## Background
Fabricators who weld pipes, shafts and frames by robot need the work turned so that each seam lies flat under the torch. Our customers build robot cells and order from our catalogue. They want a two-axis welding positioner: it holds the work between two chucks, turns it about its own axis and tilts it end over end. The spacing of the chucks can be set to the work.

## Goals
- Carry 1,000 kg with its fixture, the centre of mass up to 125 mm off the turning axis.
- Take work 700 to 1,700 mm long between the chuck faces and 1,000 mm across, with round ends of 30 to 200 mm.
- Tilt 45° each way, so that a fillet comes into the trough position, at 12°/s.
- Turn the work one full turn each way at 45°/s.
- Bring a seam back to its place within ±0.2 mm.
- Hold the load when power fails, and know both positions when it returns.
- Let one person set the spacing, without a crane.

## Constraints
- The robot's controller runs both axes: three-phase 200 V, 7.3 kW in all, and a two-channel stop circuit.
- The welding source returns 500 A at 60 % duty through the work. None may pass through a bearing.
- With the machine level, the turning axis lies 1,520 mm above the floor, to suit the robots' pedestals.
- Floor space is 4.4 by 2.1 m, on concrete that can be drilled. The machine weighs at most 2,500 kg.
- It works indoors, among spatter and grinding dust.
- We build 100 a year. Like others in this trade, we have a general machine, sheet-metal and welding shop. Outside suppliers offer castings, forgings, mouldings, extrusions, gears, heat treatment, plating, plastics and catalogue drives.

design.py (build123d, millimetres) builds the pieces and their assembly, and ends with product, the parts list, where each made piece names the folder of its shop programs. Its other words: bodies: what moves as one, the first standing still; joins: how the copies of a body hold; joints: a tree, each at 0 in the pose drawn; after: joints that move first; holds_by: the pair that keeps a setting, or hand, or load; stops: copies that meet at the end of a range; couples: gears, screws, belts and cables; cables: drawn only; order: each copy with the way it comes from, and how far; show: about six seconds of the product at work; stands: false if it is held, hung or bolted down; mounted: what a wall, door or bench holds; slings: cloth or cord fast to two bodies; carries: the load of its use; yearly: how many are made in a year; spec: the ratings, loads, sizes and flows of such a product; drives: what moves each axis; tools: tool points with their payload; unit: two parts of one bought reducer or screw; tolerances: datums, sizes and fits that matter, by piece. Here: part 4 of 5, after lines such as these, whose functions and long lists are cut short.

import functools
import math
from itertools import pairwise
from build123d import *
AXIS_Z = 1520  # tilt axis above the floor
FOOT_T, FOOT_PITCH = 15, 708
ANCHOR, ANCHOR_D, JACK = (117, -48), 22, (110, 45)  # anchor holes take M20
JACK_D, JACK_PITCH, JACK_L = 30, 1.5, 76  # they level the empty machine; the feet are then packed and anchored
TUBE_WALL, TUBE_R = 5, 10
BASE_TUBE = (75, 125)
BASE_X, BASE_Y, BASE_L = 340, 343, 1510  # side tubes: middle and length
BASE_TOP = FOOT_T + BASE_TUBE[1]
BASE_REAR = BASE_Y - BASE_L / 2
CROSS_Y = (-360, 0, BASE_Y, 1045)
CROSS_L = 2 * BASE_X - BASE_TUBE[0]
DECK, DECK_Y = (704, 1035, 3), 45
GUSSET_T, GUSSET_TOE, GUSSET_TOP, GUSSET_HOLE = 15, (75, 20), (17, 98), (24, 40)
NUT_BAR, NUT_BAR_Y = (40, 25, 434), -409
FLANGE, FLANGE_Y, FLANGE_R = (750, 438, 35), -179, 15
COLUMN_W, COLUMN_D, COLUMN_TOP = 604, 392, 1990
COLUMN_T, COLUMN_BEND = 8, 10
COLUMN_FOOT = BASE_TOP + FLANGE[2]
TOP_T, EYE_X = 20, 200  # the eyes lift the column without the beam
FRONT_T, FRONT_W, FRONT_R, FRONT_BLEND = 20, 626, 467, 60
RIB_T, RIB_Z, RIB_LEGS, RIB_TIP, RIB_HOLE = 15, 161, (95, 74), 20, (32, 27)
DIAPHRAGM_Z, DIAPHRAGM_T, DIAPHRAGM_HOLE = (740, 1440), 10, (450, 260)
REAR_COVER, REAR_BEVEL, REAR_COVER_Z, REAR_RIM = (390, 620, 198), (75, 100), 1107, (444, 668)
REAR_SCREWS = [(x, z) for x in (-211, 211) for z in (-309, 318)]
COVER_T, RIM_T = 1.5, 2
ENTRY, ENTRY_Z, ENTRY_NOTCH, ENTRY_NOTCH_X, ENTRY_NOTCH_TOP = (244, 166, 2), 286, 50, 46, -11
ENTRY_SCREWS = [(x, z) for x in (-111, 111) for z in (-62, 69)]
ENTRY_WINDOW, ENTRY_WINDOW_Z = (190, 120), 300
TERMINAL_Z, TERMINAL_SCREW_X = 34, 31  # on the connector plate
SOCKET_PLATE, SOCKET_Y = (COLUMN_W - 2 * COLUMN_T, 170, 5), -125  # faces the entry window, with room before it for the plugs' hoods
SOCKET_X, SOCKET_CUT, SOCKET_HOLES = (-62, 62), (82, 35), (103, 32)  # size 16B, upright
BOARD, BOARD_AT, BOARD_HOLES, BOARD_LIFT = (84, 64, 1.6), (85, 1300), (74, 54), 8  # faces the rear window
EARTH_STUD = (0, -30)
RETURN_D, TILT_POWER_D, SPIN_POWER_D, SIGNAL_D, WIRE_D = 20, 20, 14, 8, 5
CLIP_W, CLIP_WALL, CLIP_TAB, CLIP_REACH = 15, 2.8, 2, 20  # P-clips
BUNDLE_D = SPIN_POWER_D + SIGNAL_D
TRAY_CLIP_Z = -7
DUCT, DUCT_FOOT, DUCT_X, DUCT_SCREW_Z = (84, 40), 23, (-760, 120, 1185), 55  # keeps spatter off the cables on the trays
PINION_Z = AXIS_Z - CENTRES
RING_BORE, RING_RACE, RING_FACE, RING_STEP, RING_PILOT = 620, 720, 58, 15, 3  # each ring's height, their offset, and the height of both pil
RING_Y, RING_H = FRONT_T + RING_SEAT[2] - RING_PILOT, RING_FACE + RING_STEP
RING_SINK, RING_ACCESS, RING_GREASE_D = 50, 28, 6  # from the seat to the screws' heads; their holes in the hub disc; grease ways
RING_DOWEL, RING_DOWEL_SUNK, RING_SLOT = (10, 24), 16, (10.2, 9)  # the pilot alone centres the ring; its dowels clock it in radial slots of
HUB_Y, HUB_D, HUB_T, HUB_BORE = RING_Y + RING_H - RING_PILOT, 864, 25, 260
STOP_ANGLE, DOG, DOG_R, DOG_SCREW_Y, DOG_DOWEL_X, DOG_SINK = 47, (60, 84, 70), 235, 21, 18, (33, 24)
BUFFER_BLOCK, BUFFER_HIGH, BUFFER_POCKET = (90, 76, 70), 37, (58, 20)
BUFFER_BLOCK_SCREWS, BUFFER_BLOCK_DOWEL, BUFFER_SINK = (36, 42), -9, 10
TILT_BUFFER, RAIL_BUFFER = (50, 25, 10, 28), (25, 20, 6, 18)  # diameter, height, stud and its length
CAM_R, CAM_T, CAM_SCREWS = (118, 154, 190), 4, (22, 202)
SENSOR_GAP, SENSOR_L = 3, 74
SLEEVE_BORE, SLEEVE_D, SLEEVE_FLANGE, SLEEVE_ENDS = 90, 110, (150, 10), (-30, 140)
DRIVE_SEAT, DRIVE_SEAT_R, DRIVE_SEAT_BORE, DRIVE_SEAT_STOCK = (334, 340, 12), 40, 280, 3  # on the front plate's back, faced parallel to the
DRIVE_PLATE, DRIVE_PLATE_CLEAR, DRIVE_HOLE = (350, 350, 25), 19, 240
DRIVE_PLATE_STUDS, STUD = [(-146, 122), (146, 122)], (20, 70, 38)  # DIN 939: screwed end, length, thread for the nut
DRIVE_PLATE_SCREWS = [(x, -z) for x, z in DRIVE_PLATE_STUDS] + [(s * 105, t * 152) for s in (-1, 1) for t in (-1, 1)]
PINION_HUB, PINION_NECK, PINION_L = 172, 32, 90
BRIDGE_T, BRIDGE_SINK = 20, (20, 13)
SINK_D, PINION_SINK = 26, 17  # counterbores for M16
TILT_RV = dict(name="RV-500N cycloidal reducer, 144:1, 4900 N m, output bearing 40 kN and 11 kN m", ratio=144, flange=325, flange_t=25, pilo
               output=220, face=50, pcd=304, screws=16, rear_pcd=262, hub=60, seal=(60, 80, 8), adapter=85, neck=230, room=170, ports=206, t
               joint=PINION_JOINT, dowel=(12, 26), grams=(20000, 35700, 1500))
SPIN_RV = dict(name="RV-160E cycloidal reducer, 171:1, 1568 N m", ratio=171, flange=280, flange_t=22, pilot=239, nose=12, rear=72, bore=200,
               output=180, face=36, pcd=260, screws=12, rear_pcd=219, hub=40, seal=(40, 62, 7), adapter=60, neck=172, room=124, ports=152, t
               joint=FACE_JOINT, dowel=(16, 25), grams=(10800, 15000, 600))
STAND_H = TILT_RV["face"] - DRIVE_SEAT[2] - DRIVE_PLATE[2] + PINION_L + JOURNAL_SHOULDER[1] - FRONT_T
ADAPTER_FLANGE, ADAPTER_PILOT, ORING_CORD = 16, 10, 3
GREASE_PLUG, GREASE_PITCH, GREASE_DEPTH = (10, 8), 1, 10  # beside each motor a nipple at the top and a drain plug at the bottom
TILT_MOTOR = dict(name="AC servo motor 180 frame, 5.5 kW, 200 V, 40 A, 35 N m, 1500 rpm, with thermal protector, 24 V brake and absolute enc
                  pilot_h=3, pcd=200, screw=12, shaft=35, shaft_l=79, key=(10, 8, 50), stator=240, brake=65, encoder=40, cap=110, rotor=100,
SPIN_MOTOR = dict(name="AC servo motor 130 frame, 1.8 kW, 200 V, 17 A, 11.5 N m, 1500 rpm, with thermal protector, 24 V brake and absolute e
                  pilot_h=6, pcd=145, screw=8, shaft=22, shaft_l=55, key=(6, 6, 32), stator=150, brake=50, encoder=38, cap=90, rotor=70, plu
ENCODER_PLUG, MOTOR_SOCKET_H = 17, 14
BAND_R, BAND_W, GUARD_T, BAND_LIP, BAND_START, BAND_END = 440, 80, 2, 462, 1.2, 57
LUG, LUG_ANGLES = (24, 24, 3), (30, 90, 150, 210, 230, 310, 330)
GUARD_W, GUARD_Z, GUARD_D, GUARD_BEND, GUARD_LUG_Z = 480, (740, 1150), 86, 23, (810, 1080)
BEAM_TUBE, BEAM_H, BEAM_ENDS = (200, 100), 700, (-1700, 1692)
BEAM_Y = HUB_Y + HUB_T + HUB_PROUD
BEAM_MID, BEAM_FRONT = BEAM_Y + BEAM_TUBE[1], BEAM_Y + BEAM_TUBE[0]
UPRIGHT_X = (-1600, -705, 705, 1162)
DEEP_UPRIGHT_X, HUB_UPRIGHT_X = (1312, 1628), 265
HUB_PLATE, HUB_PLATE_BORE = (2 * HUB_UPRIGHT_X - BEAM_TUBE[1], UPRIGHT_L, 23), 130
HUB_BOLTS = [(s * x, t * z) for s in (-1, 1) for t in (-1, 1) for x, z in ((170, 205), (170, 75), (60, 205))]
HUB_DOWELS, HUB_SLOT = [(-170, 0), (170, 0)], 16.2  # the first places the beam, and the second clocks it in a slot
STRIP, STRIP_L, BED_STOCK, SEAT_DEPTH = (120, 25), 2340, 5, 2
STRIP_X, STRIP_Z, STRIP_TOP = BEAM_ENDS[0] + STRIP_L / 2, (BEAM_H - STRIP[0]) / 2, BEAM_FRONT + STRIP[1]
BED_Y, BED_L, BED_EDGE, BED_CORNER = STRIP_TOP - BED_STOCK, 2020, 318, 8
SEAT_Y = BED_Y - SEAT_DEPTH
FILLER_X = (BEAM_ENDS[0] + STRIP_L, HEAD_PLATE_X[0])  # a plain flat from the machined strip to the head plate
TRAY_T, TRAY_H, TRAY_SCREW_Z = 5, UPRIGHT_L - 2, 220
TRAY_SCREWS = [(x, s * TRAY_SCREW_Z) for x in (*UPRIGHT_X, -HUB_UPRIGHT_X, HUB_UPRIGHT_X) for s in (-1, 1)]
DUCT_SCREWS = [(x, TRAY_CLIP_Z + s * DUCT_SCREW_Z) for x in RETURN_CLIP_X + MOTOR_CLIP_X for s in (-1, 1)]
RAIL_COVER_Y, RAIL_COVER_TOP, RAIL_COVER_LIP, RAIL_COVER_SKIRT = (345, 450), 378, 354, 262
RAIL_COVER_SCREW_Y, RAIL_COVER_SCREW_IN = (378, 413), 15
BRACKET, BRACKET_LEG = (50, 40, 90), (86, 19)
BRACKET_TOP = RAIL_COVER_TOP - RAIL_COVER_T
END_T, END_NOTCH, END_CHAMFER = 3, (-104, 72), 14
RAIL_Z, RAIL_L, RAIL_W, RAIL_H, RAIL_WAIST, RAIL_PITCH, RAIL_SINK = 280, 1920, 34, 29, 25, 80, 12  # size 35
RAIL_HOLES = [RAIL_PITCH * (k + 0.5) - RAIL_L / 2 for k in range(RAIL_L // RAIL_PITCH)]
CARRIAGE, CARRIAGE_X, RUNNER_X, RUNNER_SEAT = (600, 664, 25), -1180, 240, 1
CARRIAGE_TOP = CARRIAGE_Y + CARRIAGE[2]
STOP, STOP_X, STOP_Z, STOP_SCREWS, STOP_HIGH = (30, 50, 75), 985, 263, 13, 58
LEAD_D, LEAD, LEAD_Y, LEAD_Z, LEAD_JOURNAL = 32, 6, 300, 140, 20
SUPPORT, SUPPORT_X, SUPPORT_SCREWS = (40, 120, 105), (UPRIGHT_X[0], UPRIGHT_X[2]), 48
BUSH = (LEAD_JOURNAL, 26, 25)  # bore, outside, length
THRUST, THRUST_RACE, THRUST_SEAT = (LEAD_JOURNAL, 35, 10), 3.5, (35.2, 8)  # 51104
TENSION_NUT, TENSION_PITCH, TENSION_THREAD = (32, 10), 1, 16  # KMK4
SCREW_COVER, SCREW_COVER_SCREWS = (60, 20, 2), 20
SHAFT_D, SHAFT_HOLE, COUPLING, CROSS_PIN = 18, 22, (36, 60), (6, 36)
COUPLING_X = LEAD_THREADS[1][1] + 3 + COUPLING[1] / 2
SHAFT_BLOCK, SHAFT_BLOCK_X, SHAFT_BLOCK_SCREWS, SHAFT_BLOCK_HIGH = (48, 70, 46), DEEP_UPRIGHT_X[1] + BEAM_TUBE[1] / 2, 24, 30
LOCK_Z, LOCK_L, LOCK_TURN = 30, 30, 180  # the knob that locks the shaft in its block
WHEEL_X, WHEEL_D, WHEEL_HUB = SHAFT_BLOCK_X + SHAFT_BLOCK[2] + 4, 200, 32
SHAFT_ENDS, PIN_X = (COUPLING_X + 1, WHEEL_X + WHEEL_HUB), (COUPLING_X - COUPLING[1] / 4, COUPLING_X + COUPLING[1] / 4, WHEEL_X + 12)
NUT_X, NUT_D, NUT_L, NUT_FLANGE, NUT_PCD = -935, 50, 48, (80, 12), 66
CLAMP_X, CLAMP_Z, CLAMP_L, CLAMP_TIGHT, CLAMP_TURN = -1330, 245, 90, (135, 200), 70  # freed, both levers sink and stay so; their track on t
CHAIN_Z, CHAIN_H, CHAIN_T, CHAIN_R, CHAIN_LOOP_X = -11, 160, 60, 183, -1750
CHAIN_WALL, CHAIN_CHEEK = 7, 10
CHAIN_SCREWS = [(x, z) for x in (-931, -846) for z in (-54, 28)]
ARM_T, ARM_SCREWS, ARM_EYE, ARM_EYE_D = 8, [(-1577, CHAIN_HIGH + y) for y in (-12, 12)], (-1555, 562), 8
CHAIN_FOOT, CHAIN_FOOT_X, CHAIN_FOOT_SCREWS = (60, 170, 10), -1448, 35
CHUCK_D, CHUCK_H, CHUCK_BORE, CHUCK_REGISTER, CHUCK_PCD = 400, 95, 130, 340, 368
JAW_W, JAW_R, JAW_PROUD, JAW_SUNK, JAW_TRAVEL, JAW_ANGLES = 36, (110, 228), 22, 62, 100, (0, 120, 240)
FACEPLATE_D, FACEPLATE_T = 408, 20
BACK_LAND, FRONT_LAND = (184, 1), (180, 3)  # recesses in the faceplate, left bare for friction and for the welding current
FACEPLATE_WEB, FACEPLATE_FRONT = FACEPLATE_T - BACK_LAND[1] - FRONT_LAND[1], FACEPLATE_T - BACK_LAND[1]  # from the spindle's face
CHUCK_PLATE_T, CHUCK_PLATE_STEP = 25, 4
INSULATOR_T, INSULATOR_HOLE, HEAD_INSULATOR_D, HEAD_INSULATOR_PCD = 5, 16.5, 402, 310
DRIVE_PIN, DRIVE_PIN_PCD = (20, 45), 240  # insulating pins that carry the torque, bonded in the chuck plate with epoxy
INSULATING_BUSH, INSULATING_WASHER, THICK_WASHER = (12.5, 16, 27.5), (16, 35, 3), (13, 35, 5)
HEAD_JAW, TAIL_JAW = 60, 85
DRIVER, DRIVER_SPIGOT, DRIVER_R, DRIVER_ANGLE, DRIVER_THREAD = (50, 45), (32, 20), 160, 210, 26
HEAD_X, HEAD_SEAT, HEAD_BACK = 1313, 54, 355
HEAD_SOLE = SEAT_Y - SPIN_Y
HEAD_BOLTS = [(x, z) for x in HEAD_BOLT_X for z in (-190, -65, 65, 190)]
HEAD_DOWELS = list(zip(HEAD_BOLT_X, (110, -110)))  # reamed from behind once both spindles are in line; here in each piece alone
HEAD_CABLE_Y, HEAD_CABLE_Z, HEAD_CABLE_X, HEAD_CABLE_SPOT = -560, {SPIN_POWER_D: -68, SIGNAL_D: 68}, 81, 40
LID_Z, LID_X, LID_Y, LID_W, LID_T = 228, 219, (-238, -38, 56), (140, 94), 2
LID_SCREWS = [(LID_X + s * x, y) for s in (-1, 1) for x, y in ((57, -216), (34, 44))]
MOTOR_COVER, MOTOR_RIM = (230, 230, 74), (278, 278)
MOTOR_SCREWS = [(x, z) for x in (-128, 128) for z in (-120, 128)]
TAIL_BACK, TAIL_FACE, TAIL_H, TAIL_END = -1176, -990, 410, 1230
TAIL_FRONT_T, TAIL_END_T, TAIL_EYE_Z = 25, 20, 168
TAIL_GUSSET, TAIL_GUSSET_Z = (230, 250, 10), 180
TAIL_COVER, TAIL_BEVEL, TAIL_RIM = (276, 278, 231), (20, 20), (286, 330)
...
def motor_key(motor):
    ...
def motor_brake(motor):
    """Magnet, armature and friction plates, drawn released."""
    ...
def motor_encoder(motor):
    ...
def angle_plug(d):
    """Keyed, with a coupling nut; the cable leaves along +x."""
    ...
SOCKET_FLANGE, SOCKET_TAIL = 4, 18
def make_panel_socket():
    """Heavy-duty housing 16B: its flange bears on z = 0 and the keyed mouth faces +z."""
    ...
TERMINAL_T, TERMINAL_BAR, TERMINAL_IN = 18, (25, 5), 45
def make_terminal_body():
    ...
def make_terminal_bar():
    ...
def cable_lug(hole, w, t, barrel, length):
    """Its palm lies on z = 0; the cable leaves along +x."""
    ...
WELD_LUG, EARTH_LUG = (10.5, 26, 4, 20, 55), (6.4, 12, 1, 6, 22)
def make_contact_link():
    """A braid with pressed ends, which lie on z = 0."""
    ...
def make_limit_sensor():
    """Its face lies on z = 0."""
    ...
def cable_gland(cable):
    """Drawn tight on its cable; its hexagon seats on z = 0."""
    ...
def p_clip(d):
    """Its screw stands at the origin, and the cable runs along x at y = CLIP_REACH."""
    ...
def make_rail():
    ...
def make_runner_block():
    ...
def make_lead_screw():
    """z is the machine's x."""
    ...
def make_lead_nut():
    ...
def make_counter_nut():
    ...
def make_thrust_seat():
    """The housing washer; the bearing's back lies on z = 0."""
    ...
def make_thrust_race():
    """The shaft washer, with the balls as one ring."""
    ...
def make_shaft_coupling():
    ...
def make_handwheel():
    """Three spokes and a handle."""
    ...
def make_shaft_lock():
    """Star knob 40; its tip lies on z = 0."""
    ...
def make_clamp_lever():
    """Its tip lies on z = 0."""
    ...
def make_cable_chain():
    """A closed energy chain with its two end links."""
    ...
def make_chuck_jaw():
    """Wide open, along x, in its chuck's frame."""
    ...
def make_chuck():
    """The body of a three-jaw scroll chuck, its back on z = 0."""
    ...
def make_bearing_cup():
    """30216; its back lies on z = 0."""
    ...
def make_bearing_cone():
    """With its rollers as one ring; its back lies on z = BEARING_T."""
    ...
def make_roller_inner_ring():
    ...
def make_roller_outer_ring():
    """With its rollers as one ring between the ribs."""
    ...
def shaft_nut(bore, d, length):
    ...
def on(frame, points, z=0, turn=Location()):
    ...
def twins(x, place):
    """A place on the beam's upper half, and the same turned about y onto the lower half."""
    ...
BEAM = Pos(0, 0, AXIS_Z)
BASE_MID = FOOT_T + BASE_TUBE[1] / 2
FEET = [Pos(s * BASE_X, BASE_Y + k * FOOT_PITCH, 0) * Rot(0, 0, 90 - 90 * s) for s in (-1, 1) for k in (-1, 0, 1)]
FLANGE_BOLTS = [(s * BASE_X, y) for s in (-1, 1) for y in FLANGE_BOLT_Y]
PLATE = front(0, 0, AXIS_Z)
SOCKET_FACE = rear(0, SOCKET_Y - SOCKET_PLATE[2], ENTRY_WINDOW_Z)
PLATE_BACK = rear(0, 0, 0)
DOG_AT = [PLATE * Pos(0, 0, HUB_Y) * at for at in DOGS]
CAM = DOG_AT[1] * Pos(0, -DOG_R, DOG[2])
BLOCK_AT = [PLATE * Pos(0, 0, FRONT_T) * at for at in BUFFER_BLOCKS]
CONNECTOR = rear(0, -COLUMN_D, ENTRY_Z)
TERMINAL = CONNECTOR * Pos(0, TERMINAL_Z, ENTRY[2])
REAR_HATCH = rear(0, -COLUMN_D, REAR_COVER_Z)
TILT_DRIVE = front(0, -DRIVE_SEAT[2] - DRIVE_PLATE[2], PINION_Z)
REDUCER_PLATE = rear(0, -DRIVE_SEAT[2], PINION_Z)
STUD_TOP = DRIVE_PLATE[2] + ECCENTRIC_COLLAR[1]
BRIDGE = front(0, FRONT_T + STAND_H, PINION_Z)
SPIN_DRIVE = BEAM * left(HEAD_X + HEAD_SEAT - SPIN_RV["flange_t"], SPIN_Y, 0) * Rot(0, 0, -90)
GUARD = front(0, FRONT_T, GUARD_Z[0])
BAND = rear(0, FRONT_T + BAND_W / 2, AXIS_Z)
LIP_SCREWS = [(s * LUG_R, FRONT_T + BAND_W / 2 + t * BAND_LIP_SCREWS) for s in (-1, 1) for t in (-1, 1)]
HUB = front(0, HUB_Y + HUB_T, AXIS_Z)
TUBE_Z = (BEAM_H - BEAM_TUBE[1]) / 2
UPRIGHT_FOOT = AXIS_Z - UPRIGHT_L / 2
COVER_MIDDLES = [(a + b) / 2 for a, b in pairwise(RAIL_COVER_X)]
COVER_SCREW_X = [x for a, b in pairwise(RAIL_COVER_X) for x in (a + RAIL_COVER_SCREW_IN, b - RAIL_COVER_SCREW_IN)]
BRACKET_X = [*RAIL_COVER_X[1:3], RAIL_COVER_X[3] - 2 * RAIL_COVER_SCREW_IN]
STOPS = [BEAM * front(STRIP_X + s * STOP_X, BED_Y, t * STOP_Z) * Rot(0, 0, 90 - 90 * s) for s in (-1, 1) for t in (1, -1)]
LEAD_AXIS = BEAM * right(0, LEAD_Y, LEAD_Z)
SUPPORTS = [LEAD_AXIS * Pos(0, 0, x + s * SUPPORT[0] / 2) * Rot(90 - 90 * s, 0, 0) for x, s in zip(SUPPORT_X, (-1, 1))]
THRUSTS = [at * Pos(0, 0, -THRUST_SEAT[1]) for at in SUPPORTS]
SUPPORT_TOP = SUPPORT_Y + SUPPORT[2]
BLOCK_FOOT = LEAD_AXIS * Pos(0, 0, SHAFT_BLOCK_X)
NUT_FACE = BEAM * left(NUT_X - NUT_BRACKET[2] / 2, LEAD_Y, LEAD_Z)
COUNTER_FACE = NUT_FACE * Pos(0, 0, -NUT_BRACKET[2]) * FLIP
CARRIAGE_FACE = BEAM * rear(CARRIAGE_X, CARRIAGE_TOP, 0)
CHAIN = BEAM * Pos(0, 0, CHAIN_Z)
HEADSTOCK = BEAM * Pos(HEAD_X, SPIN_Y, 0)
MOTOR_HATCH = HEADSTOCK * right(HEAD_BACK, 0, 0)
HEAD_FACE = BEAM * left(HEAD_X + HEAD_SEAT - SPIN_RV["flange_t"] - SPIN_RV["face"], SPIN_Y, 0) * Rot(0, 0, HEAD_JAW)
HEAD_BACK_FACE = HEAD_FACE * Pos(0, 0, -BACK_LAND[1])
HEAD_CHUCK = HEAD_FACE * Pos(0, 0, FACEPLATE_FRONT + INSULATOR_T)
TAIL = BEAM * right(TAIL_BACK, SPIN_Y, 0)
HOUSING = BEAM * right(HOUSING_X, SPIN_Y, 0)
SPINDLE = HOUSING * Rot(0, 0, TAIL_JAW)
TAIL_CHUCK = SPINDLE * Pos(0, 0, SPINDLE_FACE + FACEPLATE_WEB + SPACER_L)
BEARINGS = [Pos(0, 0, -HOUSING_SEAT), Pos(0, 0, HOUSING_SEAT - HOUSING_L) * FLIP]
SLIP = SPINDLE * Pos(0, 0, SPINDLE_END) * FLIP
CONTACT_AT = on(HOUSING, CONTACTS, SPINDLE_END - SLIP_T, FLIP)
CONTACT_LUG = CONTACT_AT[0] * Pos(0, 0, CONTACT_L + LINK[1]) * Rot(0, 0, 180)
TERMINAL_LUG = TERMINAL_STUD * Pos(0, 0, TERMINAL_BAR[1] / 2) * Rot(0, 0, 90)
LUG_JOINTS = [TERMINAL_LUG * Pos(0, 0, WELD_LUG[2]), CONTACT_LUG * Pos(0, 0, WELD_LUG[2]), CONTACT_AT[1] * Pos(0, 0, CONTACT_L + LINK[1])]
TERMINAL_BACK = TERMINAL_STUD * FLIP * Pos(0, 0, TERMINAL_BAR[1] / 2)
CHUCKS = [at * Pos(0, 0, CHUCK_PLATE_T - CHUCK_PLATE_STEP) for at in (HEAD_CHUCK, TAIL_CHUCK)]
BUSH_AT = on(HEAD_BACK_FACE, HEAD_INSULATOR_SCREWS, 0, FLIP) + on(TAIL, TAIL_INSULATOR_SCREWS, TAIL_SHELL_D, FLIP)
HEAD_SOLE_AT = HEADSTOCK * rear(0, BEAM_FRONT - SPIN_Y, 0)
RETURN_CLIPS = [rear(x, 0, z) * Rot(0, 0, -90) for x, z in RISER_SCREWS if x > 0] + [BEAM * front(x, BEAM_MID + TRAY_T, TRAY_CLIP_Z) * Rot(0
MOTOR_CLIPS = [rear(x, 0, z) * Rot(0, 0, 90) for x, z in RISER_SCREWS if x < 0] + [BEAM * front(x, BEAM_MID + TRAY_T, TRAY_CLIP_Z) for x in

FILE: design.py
def drive_places(name, frame, rv, motor, output_turn, plug_turns, screw_side):
    """The copies of one drive, from its reducer's frame."""
    back = frame * Pos(0, 0, -rv["rear"])
    flange = back * Pos(0, 0, -rv["adapter"])
    power, encoder = [flange * at * Rot(0, 0, turn) for at, turn in zip(motor_sockets(motor), plug_turns)]
    return {
        f"{name} reducer case": [frame],
        f"{name} reducer output": [frame * Rot(0, 0, output_turn)],
        f"{name} reducer input gear": [frame],
        **{f"{name} motor {part}": [flange] for part in ("stator", "rotor", "brake", "encoder")},
        f"{name} motor adapter": [back],
        f"{name} O-ring": [back * Pos(0, 0, ORING_GROOVE[0] + ORING_GROOVE[1] / 2)],
        f"{name} input seal": [flange * Pos(0, 0, motor["pilot_h"] + 1.5)],
        f"{name} grease nipple": [back * grease_ports(rv)[0]],
        f"{name} grease plug": [back * grease_ports(rv)[1] * Pos(0, 0, -0.5)],
        f"{name} input screw": [frame],
        f"{name} motor key": [flange * motor_key(motor)],
        f"{name} power plug": [power],
        f"{name} encoder plug": [encoder],
        f"{name} reducer screw": on(frame, rv_screws(rv)) if screw_side == "front" else on(frame, rv_screws(rv), -rv["flange_t"], FLIP),
        f"{name} adapter screw": on(back, circle(rv["rear_pcd"], 8, 22.5), -ADAPTER_FLANGE, FLIP),
        f"{name} motor screw": on(flange, circle(motor["pcd"], 4, 45), -motor["flange_t"], FLIP),
    }


PLACES = {
    # base
    "Base side": [front(s * BASE_X, BASE_REAR, BASE_MID) for s in (-1, 1)],
    "Cross tube": [right(-CROSS_L / 2, y, BASE_MID) for y in CROSS_Y],
    "Nut bar": [front(s * BASE_X, NUT_BAR_Y, BASE_TOP - TUBE_WALL - NUT_BAR[1] / 2) for s in (-1, 1)],
    "Base cap": [side(s * BASE_X, y, BASE_MID) for side, y in ((rear, BASE_REAR), (front, BASE_REAR + BASE_L)) for s in (-1, 1)],
    "Deck": [Pos(0, DECK_Y + DECK[1] / 2, BASE_TOP)],
    "Foot plate": FEET,
    "Foot gusset": [at * rear(BASE_TUBE[0] / 2, GUSSET_T / 2, FOOT_T) for at in FEET],
    "Levelling screw": [at * Pos(*JACK) for at in FEET],
    "Levelling nut": [at * Pos(*JACK, FOOT_T) for at in FEET],
    # column
    "Column flange": [Pos(0, FLANGE_Y, BASE_TOP)],
    "Column shell": [front(0, -COLUMN_D, COLUMN_FOOT)],
    "Front plate": [PLATE],
    "Top plate": [Pos(0, -COLUMN_D / 2, COLUMN_TOP - TOP_T)],
    "Diaphragm": [Pos(0, (COLUMN_T - COLUMN_D) / 2, z) for z in DIAPHRAGM_Z],
    "Side rib": [Pos(s * COLUMN_W / 2, 0, AXIS_Z + t * RIB_Z) * (FLIP if s > 0 else Rot(0, 0, 180)) * Pos(0, 0, -RIB_T / 2) for s in (-1, 1) for t in (-1, 1)],
    "Socket plate": [rear(0, SOCKET_Y, ENTRY_WINDOW_Z)],
    "Ring seat": [PLATE * Pos(0, 0, FRONT_T)],
    "Drive seat": [front(0, -DRIVE_SEAT[2], PINION_Z)],
    "Bearing stand": [rear(0, FRONT_T + STAND_H, PINION_Z)],
    "Flange washer": on(Pos(), FLANGE_BOLTS, COLUMN_FOOT),
    "Flange screw": on(Pos(), FLANGE_BOLTS, COLUMN_FOOT + WASHER[20][2]),
    "Eye bolt": [*[Pos(s * EYE_X, -COLUMN_D / 2, COLUMN_TOP) * Rot(0, 0, 90) for s in (-1, 1)], *[BEAM * front(TAIL_EYE_X, TAIL_END, s * TAIL_EYE_Z) * Rot(0, 0, 90) for s in (-1, 1)]],
    "Power socket": on(SOCKET_FACE, [(SOCKET_X[0], 0)], 0, Rot(0, 0, 90)),
    "Signal socket": on(SOCKET_FACE, [(SOCKET_X[1], 0)], 0, Rot(0, 0, 90)),
    "Socket screw": on(SOCKET_FACE, SOCKET_SCREWS, SOCKET_FLANGE),
    "Board spacer": on(PLATE_BACK, BOARD_SCREWS),
    "Backup board": on(PLATE_BACK, [BOARD_AT], BOARD_LIFT),
    "Board screw": on(PLATE_BACK, BOARD_SCREWS, BOARD_LIFT + BOARD[2]),
    "Earth lug": on(SOCKET_FACE, [EARTH_STUD], 0, Rot(0, 0, -90)),
    "Earth screw": on(SOCKET_FACE, [EARTH_STUD], EARTH_LUG[2]),
    "Connector plate": [CONNECTOR],
    "Connector plate screw": on(CONNECTOR, ENTRY_SCREWS, ENTRY[2]),
    "Terminal body": [TERMINAL],
    "Terminal bar": [TERMINAL],
    "Terminal screw": on(TERMINAL, circle(2 * TERMINAL_SCREW_X, 2), TERMINAL_T),
    "Terminal nut": on(TERMINAL, circle(2 * TERMINAL_SCREW_X, 2), -ENTRY[2], FLIP),
    "Return lug": [TERMINAL_LUG, CONTACT_LUG],
    "Lug washer": [*LUG_JOINTS, TERMINAL_BACK],
    "Conical washer": [at * Pos(0, 0, LUG_WASHER[2]) for at in LUG_JOINTS],
    "Lug screw": [at * Pos(0, 0, LUG_WASHER[2] + CONICAL_WASHER[2]) for at in LUG_JOINTS],
    "Lug nut": [TERMINAL_BACK * Pos(0, 0, LUG_WASHER[2])],
    "Rear cover rim": [REAR_HATCH],
    "Rear cover": [front(0, -COLUMN_D - RIM_T - REAR_COVER[2], REAR_COVER_Z)],
    "Rear cover screw": on(REAR_HATCH, REAR_SCREWS, RIM_T),
    # tilt axis
    "Cable sleeve": [PLATE * Pos(0, 0, FRONT_T)],
    "Sleeve washer": on(PLATE, SLEEVE_SCREWS, FRONT_T + SLEEVE_FLANGE[1]),
    "Sleeve screw": on(PLATE, SLEEVE_SCREWS, FRONT_T + SLEEVE_FLANGE[1] + LARGE_WASHER[6][2]),
    "Buffer block": BLOCK_AT,
    "Buffer block dowel": on(PLATE, BUFFER_DOWELS),
    "Buffer block screw": on(PLATE, BUFFER_SCREWS, FRONT_T + BUFFER_BLOCK[2] - BUFFER_SINK),
    "Tilt buffer": [at * right(BUFFER_BLOCK[0] / 2 - BUFFER_POCKET[1], 0, BUFFER_HIGH) for at in BLOCK_AT],
    "Limit sensor": on(PLATE, SENSORS, HUB_Y - DOG[2] - CAM_T - SENSOR_GAP),
    "Sensor nut": on(PLATE, SENSORS, 0, FLIP),
    "Ring dowel": on(PLATE, RING_DOWELS, RING_Y + RING_DOWEL_SUNK - RING_DOWEL[1]),
    "Ring grease nipple": on(PLATE, RING_NIPPLES, 0, FLIP),
    "Slewing inner ring": [PLATE * Pos(0, 0, RING_Y)],
    "Slewing gear ring": [PLATE * Pos(0, 0, RING_Y)],
    "Ring screw": on(PLATE, RING_SCREWS, RING_Y + RING_SINK),
    "Reducer plate": [REDUCER_PLATE],
    "Reducer plate stud": on(REDUCER_PLATE, DRIVE_PLATE_STUDS),
    "Eccentric bush": on(REDUCER_PLATE, ECCENTRICS, DRIVE_PLATE[2]),

    "Reducer plate washer": on(REDUCER_PLATE, DRIVE_PLATE_STUDS, STUD_TOP) + on(REDUCER_PLATE, DRIVE_PLATE_SCREWS, DRIVE_PLATE[2]),
    "Reducer plate nut": on(REDUCER_PLATE, DRIVE_PLATE_STUDS, STUD_TOP + WASHER[16][2]),
    "Reducer plate screw": on(REDUCER_PLATE, DRIVE_PLATE_SCREWS, DRIVE_PLATE[2] + WASHER[16][2]),
    **drive_places("Tilt", TILT_DRIVE, TILT_RV, TILT_MOTOR, 0, (90, 180), "rear"),
    "Pinion dowel": on(TILT_DRIVE, PINION_DOWELS, TILT_RV["face"] - TILT_RV["dowel"][1]),
    "Pinion": [TILT_DRIVE * Pos(0, 0, TILT_RV["face"])],
    "Pinion screw": on(TILT_DRIVE, PINION_SCREWS, TILT_RV["face"] + PINION_L - PINION_SINK),
    "Roller inner ring": [BRIDGE],
    "Roller outer ring": [BRIDGE],
    "Bearing plate": [BRIDGE],
    "Bearing plate screw": on(BRIDGE, STAND_SCREWS, BRIDGE_T - BRIDGE_SINK[1]),
    "Upper guard band": [BAND],
    "Lower guard band": [BAND * FLIP, BAND * Rot(0, 0, 180)],
    "Band screw": on(BEAM, LIP_SCREWS, GUARD_T),
    "Band nut": on(BEAM, LIP_SCREWS, -GUARD_T, FLIP),
    "Pinion guard wall": [GUARD],
    "Pinion guard face": [GUARD * Pos(0, 0, GUARD_D)],
    "Guard lug": [PLATE * Pos(x, y, FRONT_T) * Rot(0, 0, a) for (x, y), a in zip(LUG_SCREWS, (*LUG_ANGLES, 0, 0, 180, 180))],
    "Guard screw": on(PLATE, LUG_SCREWS, FRONT_T + LUG[2]),
    "Hub disc": [PLATE * Pos(0, 0, HUB_Y)],
    "Stop dog": DOG_AT,
    "Dog dowel": [place for at in DOG_AT for place in on(at, DOG_DOWELS, -20)],
    "Dog screw": [place for at in DOG_AT for place in on(at, DOG_SCREWS, DOG[2] - DOG_SINK[1])],
    "Limit cam": [CAM],
    "Cam screw": on(CAM, CAM_HOLES, CAM_T),
    "Hub screw": on(PLATE, HUB_SCREWS, RING_Y + RING_STEP, FLIP),
    "Hub dowel": on(HUB, HUB_DOWELS, -20),
    # beam
    "Beam tube": [BEAM * right(BEAM_ENDS[0], BEAM_MID, s * TUBE_Z) for s in (1, -1)],
    "Upright": [Pos(x, BEAM_Y + BEAM_TUBE[1] / 2, UPRIGHT_FOOT) for x in UPRIGHT_X],
    "Hub upright": [Pos(s * HUB_UPRIGHT_X, BEAM_Y + BEAM_TUBE[1] / 2, UPRIGHT_FOOT) * Rot(0, 0, 90 - 90 * s) for s in (-1, 1)],
    "Deep upright": [Pos(x, BEAM_MID, UPRIGHT_FOOT) for x in DEEP_UPRIGHT_X],
    "Hub plate": [HUB],
    "Beam plug": [BEAM * right(BEAM_ENDS[0], BEAM_MID, s * TUBE_Z) for s in (1, -1)],
    "Beam cap": [BEAM * right(BEAM_ENDS[1], BEAM_MID, s * TUBE_Z) for s in (1, -1)],
    "Rail strip": twins(STRIP_X, front(0, BEAM_FRONT, STRIP_Z)),
    "Filler strip": [BEAM * right(FILLER_X[0], BEAM_FRONT + STRIP[1] / 2, s * STRIP_Z) * Rot(0, 0, 90) for s in (1, -1)],
    "Head plate": [BEAM * front(HEAD_X, BEAM_FRONT, 0)],
    "Support pad": [BEAM * front(x, BEAM_MID, LEAD_Z) for x in SUPPORT_X],
    "Cover bracket": [at for x in BRACKET_X for at in twins(x, front(0, STRIP_TOP, BRACKET_TOP))],
    "End bracket": twins(BEAM_ENDS[0] + BRACKET[0] / 2, front(0, STRIP_TOP, BRACKET_TOP)),
    "Beam washer": on(HUB, HUB_BOLTS, HUB_PLATE[2]),
    "Beam screw": on(HUB, HUB_BOLTS, HUB_PLATE[2] + WASHER[20][2]),
    "Chain tray": [BEAM * rear(0, BEAM_MID + TRAY_T, 0)],
    "Cable tray": [BEAM * rear(0, BEAM_MID + TRAY_T, 0)],
    "Tray screw": [BEAM * front(x, BEAM_MID + TRAY_T, z) for x, z in TRAY_SCREWS],
    "Cable duct": [BEAM * rear(0, BEAM_MID + TRAY_T + DUCT[1], TRAY_CLIP_Z)],
    "Short cable duct": [BEAM * rear(0, BEAM_MID + TRAY_T + DUCT[1], TRAY_CLIP_Z)],
    "Duct screw": [BEAM * front(x, BEAM_MID + TRAY_T + COVER_T, z) for x, z in DUCT_SCREWS],
    "Rail cover": [at for x in COVER_MIDDLES[:2] for at in twins(x, Pos(0, 0, RAIL_COVER_TOP) * Rot(0, 180, 0))],
    "Short rail cover": twins(COVER_MIDDLES[2], Pos(0, 0, RAIL_COVER_TOP) * Rot(0, 180, 0)),
    "Rail cover screw": [BEAM * Pos(x, y, s * RAIL_COVER_TOP) * Rot(90 - 90 * s, 0, 0) for s in (1, -1) for x in COVER_SCREW_X for y in RAIL_COVER_SCREW_Y],
    "End plate": [BEAM * right(BEAM_ENDS[0] - END_T, 0, 0)],
    "End plate screw": [BEAM * left(BEAM_ENDS[0] - END_T, y, z) for y, z in END_PLATE_SCREWS],
    # length setting
    "Rail": [BEAM * front(STRIP_X, SEAT_Y, s * RAIL_Z) for s in (1, -1)],
    "Rail screw": [BEAM * front(STRIP_X + x, SEAT_Y + RAIL_H - RAIL_SINK, s * RAIL_Z) for s in (1, -1) for x in RAIL_HOLES],
    "Runner block": [BEAM * front(CARRIAGE_X + x, SEAT_Y, z) for x, z in RUNNERS],
    "Rail stop": STOPS,
    "Stop screw": [at * Pos(0, s * STOP_SCREWS, STOP[2]) for at in STOPS for s in (-1, 1)],
    "Rail buffer": [at * right(STOP[0] / 2, 0, STOP_HIGH) for at in STOPS],
    "Lead screw": [LEAD_AXIS],
    "Lead nut": [NUT_FACE],
    "Nut bracket": [NUT_FACE],
    "Counter nut": [COUNTER_FACE],
    "Nut screw": on(NUT_FACE, NUT_SCREWS, NUT_FLANGE[1]) + on(COUNTER_FACE, NUT_SCREWS, NUT_FLANGE[1]),
    "Screw support": SUPPORTS,
    "Support bush": [at * Pos(0, 0, -SUPPORT[0]) for at in SUPPORTS],
    "Support screw": [BEAM * front(x, SUPPORT_TOP, LEAD_Z + s * SUPPORT_SCREWS) for x in SUPPORT_X for s in (-1, 1)],
    "Thrust bearing seat": THRUSTS,
    "Thrust bearing race": THRUSTS,
    "Tension nut": [at * Pos(0, 0, THRUST[2]) for at in THRUSTS],
    "Screw cover": [BEAM * front(sum(SUPPORT_X) / 2, SUPPORT_TOP, LEAD_Z)],
    "Screw cover screw": [BEAM * front(x, SUPPORT_TOP + SCREW_COVER[2], LEAD_Z + s * SCREW_COVER_SCREWS) for x in SUPPORT_X for s in (-1, 1)],
    "Shaft coupling": [LEAD_AXIS * Pos(0, 0, COUPLING_X)],
    "Wheel shaft": [LEAD_AXIS],
    "Cross pin": [LEAD_AXIS * right(-CROSS_PIN[1] / 2, 0, x) for x in PIN_X],
    "Shaft block": [BLOCK_FOOT],
    "Shaft block screw": on(BLOCK_FOOT, circle(2 * SHAFT_BLOCK_SCREWS, 2, 90), SHAFT_BLOCK[2]),
    "Shaft lock": [BLOCK_FOOT * right(SHAFT_D / 2, 0, LOCK_Z)],
    "Handwheel": [LEAD_AXIS * Pos(0, 0, WHEEL_X)],
    "Carriage": [CARRIAGE_FACE],
    "Runner screw": on(CARRIAGE_FACE, RUNNER_SCREWS, 0, FLIP),
    "Nut bracket screw": on(CARRIAGE_FACE, CARRIAGE_NUT_SCREWS, 0, FLIP),
    "Clamp lever": [BEAM * front(CLAMP_X, BED_Y, s * CLAMP_Z) * Rot(0, 0, turn) for s, turn in zip((1, -1), CLAMP_TIGHT)],
    "Chain foot": [BEAM * front(CHAIN_FOOT_X, CARRIAGE_TOP, CHAIN_Z)],
    "Chain foot screw": on(CARRIAGE_FACE, CARRIAGE_CHAIN_SCREWS, -CHAIN_FOOT[2], FLIP),
    "Chain arm": [CHAIN * Pos(0, 0, z) for z in (CHAIN_H / 2 - CHAIN_CHEEK - ARM_T, CHAIN_CHEEK - CHAIN_H / 2)],
    "Cable chain": [CHAIN],
    "Chain screw": [CHAIN * front(x, BEAM_MID + TRAY_T + CHAIN_WALL, z) for x, z in CHAIN_SCREWS],
    "Arm screw": on(CHAIN, ARM_SCREWS, CHAIN_H / 2) + on(CHAIN, ARM_SCREWS, -CHAIN_H / 2, FLIP),
    # headstock
    "Headstock": [HEADSTOCK],
    "Head shim": [HEADSTOCK * rear(0, HEAD_SOLE, 0)],
    "Head dowel": on(HEAD_SOLE_AT, HEAD_DOWELS, 0, FLIP),
    "Head washer": on(HEAD_SOLE_AT, HEAD_BOLTS),
    "Head screw": on(HEAD_SOLE_AT, HEAD_BOLTS, WASHER[20][2]),
    **drive_places("Rotation", SPIN_DRIVE, SPIN_RV, SPIN_MOTOR, 90 + HEAD_JAW, (90, 90), "front"),
    "Headstock lid": [HEADSTOCK * Pos(0, 0, LID_Z)],
    "Lid screw": on(HEADSTOCK, LID_SCREWS, LID_Z + LID_T),
    "Motor cover rim": [MOTOR_HATCH],
    "Motor cover": [HEADSTOCK * left(HEAD_BACK + RIM_T + MOTOR_COVER[2], 0, 0)],
    "Motor cover screw": on(MOTOR_HATCH, MOTOR_SCREWS, RIM_T),
    "Faceplate": [HEAD_BACK_FACE, SPINDLE * Pos(0, 0, SPINDLE_FACE - BACK_LAND[1])],
    "Faceplate dowel": on(HEAD_FACE, FACE_DOWELS, -SPIN_RV["dowel"][1]),
    "Faceplate washer": on(HEAD_FACE, FACE_SCREWS, FACEPLATE_WEB) + on(TAIL_CHUCK, FACE_SCREWS, CHUCK_PLATE_T),
    "Faceplate screw": on(HEAD_FACE, FACE_SCREWS, FACEPLATE_WEB + SMALL_WASHER[2]),
    "Head insulator": [HEAD_FACE * Pos(0, 0, FACEPLATE_FRONT)],
    "Centring ring": [HEAD_FACE * Pos(0, 0, FACEPLATE_WEB)],
    "Drive pin": on(HEAD_CHUCK, DRIVE_PINS, -DRIVE_PIN[1] / 2),
    "Head chuck plate": [HEAD_CHUCK],
    "Head chuck screw": on(HEAD_CHUCK, CHUCK_SCREWS, CHUCK_SINK[1], FLIP),
    "Chuck": CHUCKS,
    "Chuck jaw": [at * Rot(0, 0, a) for at in CHUCKS for a in JAW_ANGLES],
    "Driver": on(CHUCKS[0], [DRIVER_AT], CHUCK_H),
    "Driver screw": on(CHUCKS[0], [DRIVER_AT], CHUCK_H + DRIVER[1] - DRIVER_SINK),
    "Insulating bush": [at * Pos(0, 0, INSULATING_BUSH[2] - FACEPLATE_T - INSULATOR_T) * FLIP for at in BUSH_AT],
    "Insulating washer": BUSH_AT,
    "Insulated washer": [at * Pos(0, 0, INSULATING_WASHER[2]) for at in BUSH_AT],
    "Insulated screw": [at * Pos(0, 0, INSULATING_WASHER[2] + THICK_WASHER[2]) for at in BUSH_AT],
    # tailstock
    "Tailstock shell": [TAIL],
    "Tailstock front": [TAIL * Pos(0, 0, TAIL_SHELL_D)],
    "Tailstock end": [BEAM * front(TAIL_BACK, TAIL_END - TAIL_END_T, 0)],
    "Tailstock gusset": [BEAM * Pos(TAIL_BACK, CARRIAGE_TOP, s * TAIL_GUSSET_Z - TAIL_GUSSET[2] / 2) for s in (1, -1)],
    "Tail insulator": [HOUSING * Pos(0, 0, HOUSING_NECK) * FLIP],
    "Bearing housing": [HOUSING],
    "Bearing cup": [HOUSING * at for at in BEARINGS],
    "Bearing cone": [HOUSING * at for at in BEARINGS],
    "Spindle seal": [HOUSING * FLIP, HOUSING * Pos(0, 0, -HOUSING_L)],
    "Tail spindle": [SPINDLE],
    "Seal sleeve": [SPINDLE * Pos(0, 0, LOCK_NUT_Z)],
    "Lock nut": [SPINDLE * Pos(0, 0, LOCK_NUT_Z) * FLIP],
    "Slip disc": [SLIP],
    "Slip disc screw": on(SLIP, SLIP_SCREWS, SLIP_T - SLIP_SINK[1]),
    "Chuck spacer": [SPINDLE * Pos(0, 0, SPINDLE_FACE + FACEPLATE_WEB)],
    "Tail chuck plate": [TAIL_CHUCK],
    "Tail chuck screw": on(TAIL_CHUCK, CHUCK_SCREWS, 0, FLIP),
    "Spacer screw": on(TAIL_CHUCK, FACE_SCREWS, CHUCK_PLATE_T + SMALL_WASHER[2]),
    "Holder pillar": on(TAIL, PILLARS, 0, FLIP),
    "Contact holder": [TAIL * Pos(0, 0, -PILLAR[2]) * Rot(0, 0, 45)],
    "Holder washer": on(TAIL, PILLARS, -PILLAR[2] - HOLDER_T, FLIP),
    "Holder screw": on(TAIL, PILLARS, -PILLAR[2] - HOLDER_T - LARGE_WASHER[8][2], FLIP),
    "Earth contact": CONTACT_AT,
    "Contact spring": [at * Pos(0, 0, CONTACT_HEAD[1]) for at in CONTACT_AT],
    "Contact link": [HOUSING * Pos(0, 0, SPINDLE_END - SLIP_T - CONTACT_L) * Rot(0, 0, 45) * FLIP],
    "Contact cover rim": [TAIL * Pos(0, 0, -RIM_T)],
    "Contact cover": [TAIL * Pos(0, 0, -RIM_T - TAIL_COVER[2]) * Rot(0, 0, -90)],
    "Contact cover screw": on(TAIL, TAIL_SCREWS, -RIM_T, FLIP),
    # cable ways
    "Return clip": RETURN_CLIPS,
    "Motor clip": MOTOR_CLIPS,
    "Clip screw": [at * Pos(0, 0, CLIP_TAB) for at in RETURN_CLIPS + MOTOR_CLIPS],
    "Return gland": on(TAIL, [TAIL_GLAND], 0, FLIP),
    "Power gland": [HEADSTOCK * left(HEAD_CABLE_X, HEAD_CABLE_Y, HEAD_CABLE_Z[SPIN_POWER_D])],
    "Encoder gland": [HEADSTOCK * left(HEAD_CABLE_X, HEAD_CABLE_Y, HEAD_CABLE_Z[SIGNAL_D])],
}

FASTENERS = {
    "Flange washer": "ISO7089 M20", "Flange screw": "ISO4762 M20x70", "Socket screw": "ISO4762 M4x10", "Board screw": "ISO4762 M3x16", "Earth screw": "ISO4762 M6x8",
    "Connector plate screw": "ISO7380 M5x10", "Terminal screw": "ISO4762 M6x30", "Terminal nut": "ISO4032 M6", "Lug screw": "ISO4762 M10x35", "Lug nut": "ISO4032 M10",
    "Rear cover screw": "ISO7380 M5x10", "Sleeve screw": "ISO4762 M6x30", "Buffer block screw": "ISO4762 M16x80", "Ring dowel": "ISO2338 {}x{}".format(*RING_DOWEL), "Ring screw": "ISO4762 M16x80",
    "Reducer plate washer": "ISO7089 M16", "Reducer plate screw": "ISO4762 M16x55", "Reducer plate nut": "ISO4032 M16", "Bearing plate screw": "ISO4762 M12x30",
    "Dog screw": "ISO4762 M20x70", "Cam screw": "ISO7380 M6x12", "Duct screw": "ISO7380 M6x16", "Screw cover screw": "ISO7380 M6x12", "Shaft block screw": "ISO4762 M6x55",
    **{f"{name} input screw": "ISO4762 M{}x{}".format(*rv["draw"]) for name, rv in (("Tilt", TILT_RV), ("Rotation", SPIN_RV))},
    "Tilt reducer screw": "ISO4762 M12x45", "Tilt adapter screw": "ISO4762 M8x30", "Tilt motor screw": "ISO4762 M12x35", "Pinion screw": "ISO4762 M16x100",
    "Band screw": "ISO4762 M4x10", "Band nut": "ISO4032 M4", "Guard screw": "ISO4762 M6x16", "Hub screw": "ISO4017 M16x80", "Hub dowel": "ISO2338 16x40",
    "Beam washer": "ISO7089 M20", "Beam screw": "ISO4762 M20x50", "Tray screw": "ISO7380 M6x12", "Rail cover screw": "ISO7380 M6x12", "End plate screw": "ISO7380 M6x12",
    "Rail screw": "ISO4762 M8x30", "Stop screw": "ISO4762 M8x90", "Nut screw": "ISO4762 M8x25", "Support screw": "ISO4762 M12x120",
    "Runner screw": "ISO4762 M10x40", "Nut bracket screw": "ISO4762 M12x45", "Chain foot screw": "ISO4762 M8x25", "Chain screw": "ISO4762 M6x12", "Arm screw": "ISO7380 M6x16",
    "Head washer": "ISO7089 M20", "Head screw": "ISO4762 M20x45", "Driver screw": "ISO4762 M16x70",
    "Rotation reducer screw": "ISO4762 M12x45", "Rotation adapter screw": "ISO4762 M8x30", "Rotation motor screw": "ISO4762 M8x25", "Lid screw": "ISO7380 M5x10",
    "Motor cover screw": "ISO7380 M5x10", "Faceplate screw": "ISO4762 M16x45", "Insulated screw": "ISO4762 M12x50",
    "Slip disc screw": "ISO4762 M8x20", "Tail chuck screw": "ISO4762 M16x40", "Spacer screw": "ISO4762 M16x140", "Holder screw": "ISO4762 M8x130", "Contact cover screw": "ISO7380 M5x10",
    "Clip screw": "ISO4762 M6x16",
}
HARD_DOWELS = {"Buffer block dowel": (16, 40), "Pinion dowel": (12, 40), "Dog dowel": (12, 40), "Faceplate dowel": (16, 40)}


def copies(name, piece=None):
    piece = piece or (dowel(*HARD_DOWELS[name]) if name in HARD_DOWELS else standard(FASTENERS[name]))
    return [place * piece for place in PLACES[name]]


if __name__ == "__main__":
    assembly = Compound(children=[
        *copies("Base side", make_base_side()),  # Base side
        *copies("Cross tube", make_cross_tube()),  # Cross tube
        *copies("Nut bar", make_nut_bar()),  # Nut bar
        *copies("Base cap", make_base_cap()),  # Base cap
        *copies("Deck", make_deck()),  # Deck
        *copies("Foot plate", make_foot_plate()),  # Foot plate
        *copies("Foot gusset", make_foot_gusset()),  # Foot gusset
        *copies("Levelling screw", make_levelling_screw()),  # Levelling screw
        *copies("Levelling nut", hex_nut(JACK_D, 46, 10)),  # Levelling nut
        *copies("Column flange", make_column_flange()),  # Column flange
        *copies("Column shell", make_column_shell()),  # Column shell
        *copies("Front plate", make_front_plate()),  # Front plate
        *copies("Top plate", make_top_plate()),  # Top plate
        *copies("Diaphragm", make_diaphragm()),  # Diaphragm
        *copies("Side rib", make_side_rib()),  # Side rib
        *copies("Socket plate", make_socket_plate()),  # Socket plate
        *copies("Ring seat", make_ring_seat()),  # Ring seat
        *copies("Drive seat", make_drive_seat()),  # Drive seat
        *copies("Bearing stand", make_bearing_stand()),  # Bearing stand
        *copies("Flange washer"),  # Flange washer
        *copies("Flange screw"),  # Flange screw
        *copies("Eye bolt", make_eye_bolt()),  # Eye bolt
        *copies("Power socket", make_panel_socket()),  # Power socket
        *copies("Signal socket", make_panel_socket()),  # Signal socket
        *copies("Socket screw"),  # Socket screw
        *copies("Board spacer", ring(3.2, 6, BOARD_LIFT)),  # Board spacer
        *copies("Backup board", make_backup_board()),  # Backup board
        *copies("Board screw"),  # Board screw
        *copies("Earth lug", cable_lug(*EARTH_LUG)),  # Earth lug
        *copies("Earth screw"),  # Earth screw
        *copies("Connector plate", make_connector_plate()),  # Connector plate

        *copies("Connector plate screw"),  # Connector plate screw
        *copies("Terminal body", make_terminal_body()),  # Terminal body
        *copies("Terminal bar", make_terminal_bar()),  # Terminal bar
        *copies("Terminal screw"),  # Terminal screw
        *copies("Terminal nut"),  # Terminal nut
        *copies("Return lug", cable_lug(*WELD_LUG)),  # Return lug
        *copies("Lug washer", ring(*LUG_WASHER)),  # Lug washer
        *copies("Conical washer", ring(*CONICAL_WASHER)),  # Conical washer
        *copies("Lug screw"),  # Lug screw
        *copies("Lug nut"),  # Lug nut
        *copies("Rear cover rim", make_rear_cover_rim()),  # Rear cover rim
        *copies("Rear cover", make_rear_cover()),  # Rear cover
        *copies("Rear cover screw"),  # Rear cover screw
        *copies("Cable sleeve", make_cable_sleeve()),  # Cable sleeve
        *copies("Sleeve washer", ring(*LARGE_WASHER[6])),  # Sleeve washer
        *copies("Sleeve screw"),  # Sleeve screw
        *copies("Buffer block", make_buffer_block()),  # Buffer block
        *copies("Buffer block dowel"),  # Buffer block dowel
        *copies("Buffer block screw"),  # Buffer block screw
        *copies("Tilt buffer", rubber_buffer(*TILT_BUFFER)),  # Tilt buffer
        *copies("Limit sensor", make_limit_sensor()),  # Limit sensor
        *copies("Sensor nut", hex_nut(18, 24, 4)),  # Sensor nut
        *copies("Ring dowel"),  # Ring dowel
        *copies("Ring grease nipple", make_grease_nipple()),  # Ring grease nipple
        *copies("Slewing inner ring", make_slewing_inner_ring()),  # Slewing inner ring
        *copies("Slewing gear ring", make_slewing_gear_ring()),  # Slewing gear ring
        *copies("Ring screw"),  # Ring screw
        *copies("Reducer plate", make_reducer_plate()),  # Reducer plate
        *copies("Reducer plate stud", make_stud()),  # Reducer plate stud
        *copies("Eccentric bush", make_eccentric_bush()),  # Eccentric bush
        *copies("Reducer plate nut"),  # Reducer plate nut
        *copies("Reducer plate washer"),  # Reducer plate washer
        *copies("Reducer plate screw"),  # Reducer plate screw
        *copies("Tilt reducer case", rv_case(TILT_RV)),  # Tilt reducer case
        *copies("Tilt reducer output", rv_output(TILT_RV)),  # Tilt reducer output
        *copies("Tilt reducer input gear", rv_input(TILT_RV, TILT_MOTOR)),  # Tilt reducer input gear
        *copies("Tilt motor stator", motor_stator(TILT_MOTOR)),  # Tilt motor stator
        *copies("Tilt motor rotor", motor_rotor(TILT_MOTOR)),  # Tilt motor rotor
        *copies("Tilt motor brake", motor_brake(TILT_MOTOR)),  # Tilt motor brake
        *copies("Tilt motor encoder", motor_encoder(TILT_MOTOR)),  # Tilt motor encoder
        *copies("Tilt motor adapter", make_tilt_motor_adapter()),  # Tilt motor adapter
        *copies("Tilt O-ring", o_ring(TILT_RV)),  # Tilt O-ring
        *copies("Tilt input seal", shaft_seal(*TILT_RV["seal"])),  # Tilt input seal
        *copies("Tilt grease plug", make_grease_plug()),  # Tilt grease plug
        *copies("Tilt grease nipple", make_grease_nipple()),  # Tilt grease nipple
        *copies("Tilt motor key", parallel_key(*TILT_MOTOR["key"])),  # Tilt motor key
        *copies("Tilt input screw"),  # Tilt input screw
        *copies("Tilt power plug", angle_plug(TILT_MOTOR["plug"][0])),  # Tilt power plug
        *copies("Tilt encoder plug", angle_plug(ENCODER_PLUG)),  # Tilt encoder plug
        *copies("Tilt reducer screw"),  # Tilt reducer screw
        *copies("Tilt adapter screw"),  # Tilt adapter screw
        *copies("Tilt motor screw"),  # Tilt motor screw
        *copies("Pinion dowel"),  # Pinion dowel
        *copies("Pinion", make_pinion()),  # Pinion
        *copies("Pinion screw"),  # Pinion screw
        *copies("Roller inner ring", make_roller_inner_ring()),  # Roller inner ring
        *copies("Roller outer ring", make_roller_outer_ring()),  # Roller outer ring
        *copies("Bearing plate", make_bearing_plate()),  # Bearing plate
        *copies("Bearing plate screw"),  # Bearing plate screw
        *copies("Upper guard band", make_upper_guard_band()),  # Upper guard band
        *copies("Lower guard band", make_lower_guard_band()),  # Lower guard band
        *copies("Band screw"),  # Band screw
        *copies("Band nut"),  # Band nut
        *copies("Pinion guard wall", make_pinion_guard_wall()),  # Pinion guard wall
        *copies("Pinion guard face", make_pinion_guard_face()),  # Pinion guard face
        *copies("Guard lug", make_guard_lug()),  # Guard lug
        *copies("Guard screw"),  # Guard screw
        *copies("Hub disc", make_hub_disc()),  # Hub disc
        *copies("Stop dog", make_stop_dog()),  # Stop dog
        *copies("Dog dowel"),  # Dog dowel
        *copies("Dog screw"),  # Dog screw
        *copies("Limit cam", make_limit_cam()),  # Limit cam
        *copies("Cam screw"),  # Cam screw
        *copies("Hub screw"),  # Hub screw
        *copies("Hub dowel"),  # Hub dowel
        *copies("Beam tube", make_beam_tube()),  # Beam tube
        *copies("Upright", make_upright()),  # Upright
        *copies("Hub upright", make_hub_upright()),  # Hub upright
        *copies("Deep upright", make_deep_upright()),  # Deep upright
        *copies("Hub plate", make_hub_plate()),  # Hub plate
        *copies("Beam plug", make_beam_plug()),  # Beam plug
        *copies("Beam cap", make_beam_cap()),  # Beam cap
        *copies("Rail strip", make_rail_strip()),  # Rail strip
        *copies("Filler strip", make_filler_strip()),  # Filler strip
        *copies("Head plate", make_head_plate()),  # Head plate
        *copies("Support pad", make_support_pad()),  # Support pad
        *copies("Cover bracket", make_cover_bracket()),  # Cover bracket
        *copies("End bracket", make_end_bracket()),  # End bracket
        *copies("Beam washer"),  # Beam washer
        *copies("Beam screw"),  # Beam screw
        *copies("Chain tray", make_chain_tray()),  # Chain tray
        *copies("Cable tray", make_cable_tray()),  # Cable tray
        *copies("Tray screw"),  # Tray screw
        *copies("Cable duct", make_cable_duct()),  # Cable duct
        *copies("Short cable duct", make_short_cable_duct()),  # Short cable duct
        *copies("Duct screw"),  # Duct screw
        *copies("Rail cover", make_rail_cover()),  # Rail cover
        *copies("Short rail cover", make_short_rail_cover()),  # Short rail cover
        *copies("Rail cover screw"),  # Rail cover screw
        *copies("End plate", make_end_plate()),  # End plate
        *copies("End plate screw"),  # End plate screw
        *copies("Rail", make_rail()),  # Rail
        *copies("Rail screw"),  # Rail screw
        *copies("Runner block", make_runner_block()),  # Runner block
        *copies("Rail stop", make_rail_stop()),  # Rail stop
        *copies("Stop screw"),  # Stop screw
        *copies("Rail buffer", rubber_buffer(*RAIL_BUFFER)),  # Rail buffer
        *copies("Lead screw", make_lead_screw()),  # Lead screw
        *copies("Lead nut", make_lead_nut()),  # Lead nut
        *copies("Counter nut", make_counter_nut()),  # Counter nut
        *copies("Nut bracket", make_nut_bracket()),  # Nut bracket
        *copies("Nut screw"),  # Nut screw
        *copies("Screw support", make_screw_support()),  # Screw support
        *copies("Support bush", ring(*BUSH)),  # Support bush
        *copies("Support screw"),  # Support screw
        *copies("Thrust bearing seat", make_thrust_seat()),  # Thrust bearing seat
        *copies("Thrust bearing race", make_thrust_race()),  # Thrust bearing race
        *copies("Tension nut", shaft_nut(LEAD_JOURNAL, *TENSION_NUT)),  # Tension nut
        *copies("Screw cover", make_screw_cover()),  # Screw cover
        *copies("Screw cover screw"),  # Screw cover screw
        *copies("Shaft coupling", make_shaft_coupling()),  # Shaft coupling
        *copies("Wheel shaft", make_wheel_shaft()),  # Wheel shaft
        *copies("Cross pin", ring(0.6 * CROSS_PIN[0], *CROSS_PIN)),  # Cross pin
        *copies("Shaft block", make_shaft_block()),  # Shaft block
        *copies("Shaft block screw"),  # Shaft block screw
        *copies("Shaft lock", make_shaft_lock()),  # Shaft lock
        *copies("Handwheel", make_handwheel()),  # Handwheel
        *copies("Carriage", make_carriage()),  # Carriage
        *copies("Runner screw"),  # Runner screw
        *copies("Nut bracket screw"),  # Nut bracket screw
        *copies("Clamp lever", make_clamp_lever()),  # Clamp lever
        *copies("Chain foot", make_chain_foot()),  # Chain foot
        *copies("Chain foot screw"),  # Chain foot screw
        *copies("Chain arm", make_chain_arm()),  # Chain arm
        *copies("Cable chain", make_cable_chain()),  # Cable chain
        *copies("Chain screw"),  # Chain screw
        *copies("Arm screw"),  # Arm screw
        *copies("Headstock", make_headstock()),  # Headstock
        *copies("Head shim", make_head_shim()),  # Head shim
        *copies("Head dowel", make_pull_dowel()),  # Head dowel
        *copies("Head washer"),  # Head washer
        *copies("Head screw"),  # Head screw
        *copies("Rotation reducer case", rv_case(SPIN_RV)),  # Rotation reducer case
        *copies("Rotation reducer output", rv_output(SPIN_RV)),  # Rotation reducer output
        *copies("Rotation reducer input gear", rv_input(SPIN_RV, SPIN_MOTOR)),  # Rotation reducer input gear
        *copies("Rotation motor stator", motor_stator(SPIN_MOTOR)),  # Rotation motor stator
        *copies("Rotation motor rotor", motor_rotor(SPIN_MOTOR)),  # Rotation motor rotor
        *copies("Rotation motor brake", motor_brake(SPIN_MOTOR)),  # Rotation motor brake
        *copies("Rotation motor encoder", motor_encoder(SPIN_MOTOR)),  # Rotation motor encoder
        *copies("Rotation motor adapter", make_rotation_motor_adapter()),  # Rotation motor adapter
        *copies("Rotation O-ring", o_ring(SPIN_RV)),  # Rotation O-ring
        *copies("Rotation input seal", shaft_seal(*SPIN_RV["seal"])),  # Rotation input seal
        *copies("Rotation grease plug", make_grease_plug()),  # Rotation grease plug
        *copies("Rotation grease nipple", make_grease_nipple()),  # Rotation grease nipple
        *copies("Rotation motor key", parallel_key(*SPIN_MOTOR["key"])),  # Rotation motor key
        *copies("Rotation input screw"),  # Rotation input screw
        *copies("Rotation power plug", angle_plug(SPIN_MOTOR["plug"][0])),  # Rotation power plug
        *copies("Rotation encoder plug", angle_plug(ENCODER_PLUG)),  # Rotation encoder plug
        *copies("Rotation reducer screw"),  # Rotation reducer screw
        *copies("Rotation adapter screw"),  # Rotation adapter screw
        *copies("Rotation motor screw"),  # Rotation motor screw
        *copies("Headstock lid", make_headstock_lid()),  # Headstock lid
        *copies("Lid screw"),  # Lid screw
        *copies("Motor cover rim", make_motor_cover_rim()),  # Motor cover rim
        *copies("Motor cover", make_motor_cover()),  # Motor cover
        *copies("Motor cover screw"),  # Motor cover screw
        *copies("Faceplate", make_faceplate()),  # Faceplate
        *copies("Faceplate dowel"),  # Faceplate dowel
        *copies("Faceplate washer", ring(*SMALL_WASHER)),  # Faceplate washer
        *copies("Faceplate screw"),  # Faceplate screw
        *copies("Head insulator", make_head_insulator()),  # Head insulator
        *copies("Centring ring", make_centring_ring()),  # Centring ring
        *copies("Drive pin", dowel(DRIVE_PIN[0] - FIT, DRIVE_PIN[1])),  # Drive pin
        *copies("Head chuck plate", make_head_chuck_plate()),  # Head chuck plate
        *copies("Head chuck screw", standard("DIN7984 M16x30")),  # Head chuck screw
        *copies("Chuck", make_chuck()),  # Chuck
        *copies("Chuck jaw", make_chuck_jaw()),  # Chuck jaw
        *copies("Driver", make_driver()),  # Driver
        *copies("Driver screw"),  # Driver screw
        *copies("Insulating bush", make_insulating_bush()),  # Insulating bush
        *copies("Insulating washer", ring(*INSULATING_WASHER)),  # Insulating washer
        *copies("Insulated washer", ring(*THICK_WASHER)),  # Insulated washer
        *copies("Insulated screw"),  # Insulated screw
        *copies("Tailstock shell", make_tailstock_shell()),  # Tailstock shell
        *copies("Tailstock front", make_tailstock_front()),  # Tailstock front
        *copies("Tailstock end", make_tailstock_end()),  # Tailstock end
        *copies("Tailstock gusset", make_tailstock_gusset()),  # Tailstock gusset
        *copies("Tail insulator", make_tail_insulator()),  # Tail insulator
        *copies("Bearing housing", make_bearing_housing()),  # Bearing housing
        *copies("Bearing cup", make_bearing_cup()),  # Bearing cup
        *copies("Bearing cone", make_bearing_cone()),  # Bearing cone
        *copies("Spindle seal", shaft_seal(*TAIL_SEAL)),  # Spindle seal
        *copies("Tail spindle", make_tail_spindle()),  # Tail spindle
        *copies("Seal sleeve", make_seal_sleeve()),  # Seal sleeve
        *copies("Lock nut", shaft_nut(BEARING_BORE, *LOCK_NUT)),  # Lock nut
        *copies("Slip disc", make_slip_disc()),  # Slip disc
        *copies("Slip disc screw"),  # Slip disc screw
        *copies("Chuck spacer", make_chuck_spacer()),  # Chuck spacer
        *copies("Tail chuck plate", make_tail_chuck_plate()),  # Tail chuck plate
        *copies("Tail chuck screw"),  # Tail chuck screw
        *copies("Spacer screw"),  # Spacer screw
        *copies("Holder pillar", make_holder_pillar()),  # Holder pillar
        *copies("Contact holder", make_contact_holder()),  # Contact holder
        *copies("Holder washer", ring(*LARGE_WASHER[8])),  # Holder washer
        *copies("Holder screw"),  # Holder screw
        *copies("Earth contact", make_earth_contact()),  # Earth contact
        *copies("Contact spring", make_contact_spring()),  # Contact spring
        *copies("Contact link", make_contact_link()),  # Contact link
        *copies("Contact cover rim", make_contact_cover_rim()),  # Contact cover rim
        *copies("Contact cover", make_contact_cover()),  # Contact cover
        *copies("Contact cover screw"),  # Contact cover screw
        *copies("Return clip", p_clip(RETURN_D)),  # Return clip
        *copies("Motor clip", p_clip(BUNDLE_D)),  # Motor clip
        *copies("Clip screw"),  # Clip screw
        *copies("Return gland", cable_gland(RETURN_D)),  # Return gland
        *copies("Power gland", cable_gland(SPIN_POWER_D)),  # Power gland
        *copies("Encoder gland", cable_gland(SIGNAL_D)),  # Encoder gland
    ])


# ================================================================ product
def every(*names):
    return [f"{name}-{k + 1}" for name in names for k in range(len(PLACES[name]))]


def some(name, *numbers):
    return [f"{name}-{k}" for k in numbers]


def made(material, finish, *names):
    return {name: {"folder": name.lower().replace(" ", "_"), "material": material, "finish": finish} for name in names}


def bought(name, material, finish, grams, threads=(), **more):
    return {"bought": name, "material": material, "finish": finish, "grams": grams, **({"threads": list(threads)} if threads else {}), **more}


def thread(male, d, start, end, pitch=None):
    return {"male": male, "d": d, "pitch": pitch or PITCH[d], "from": list(start), "to": list(end)}


def taps(d, points, z, depth):
    return [thread(False, d, (x, y, z), (x, y, z + depth)) for x, y in points]


def spot(place, *point):
    return [round(v, 2) for v in (place * Pos(*point)).position]


NIPPLE = bought("straight cone-head grease nipple M10x1", "steel", "zinc steel", 6, [thread(True, GREASE_PLUG[0], (0, 0, 0), (0, 0, -NIPPLE_THREAD), GREASE_PITCH)])
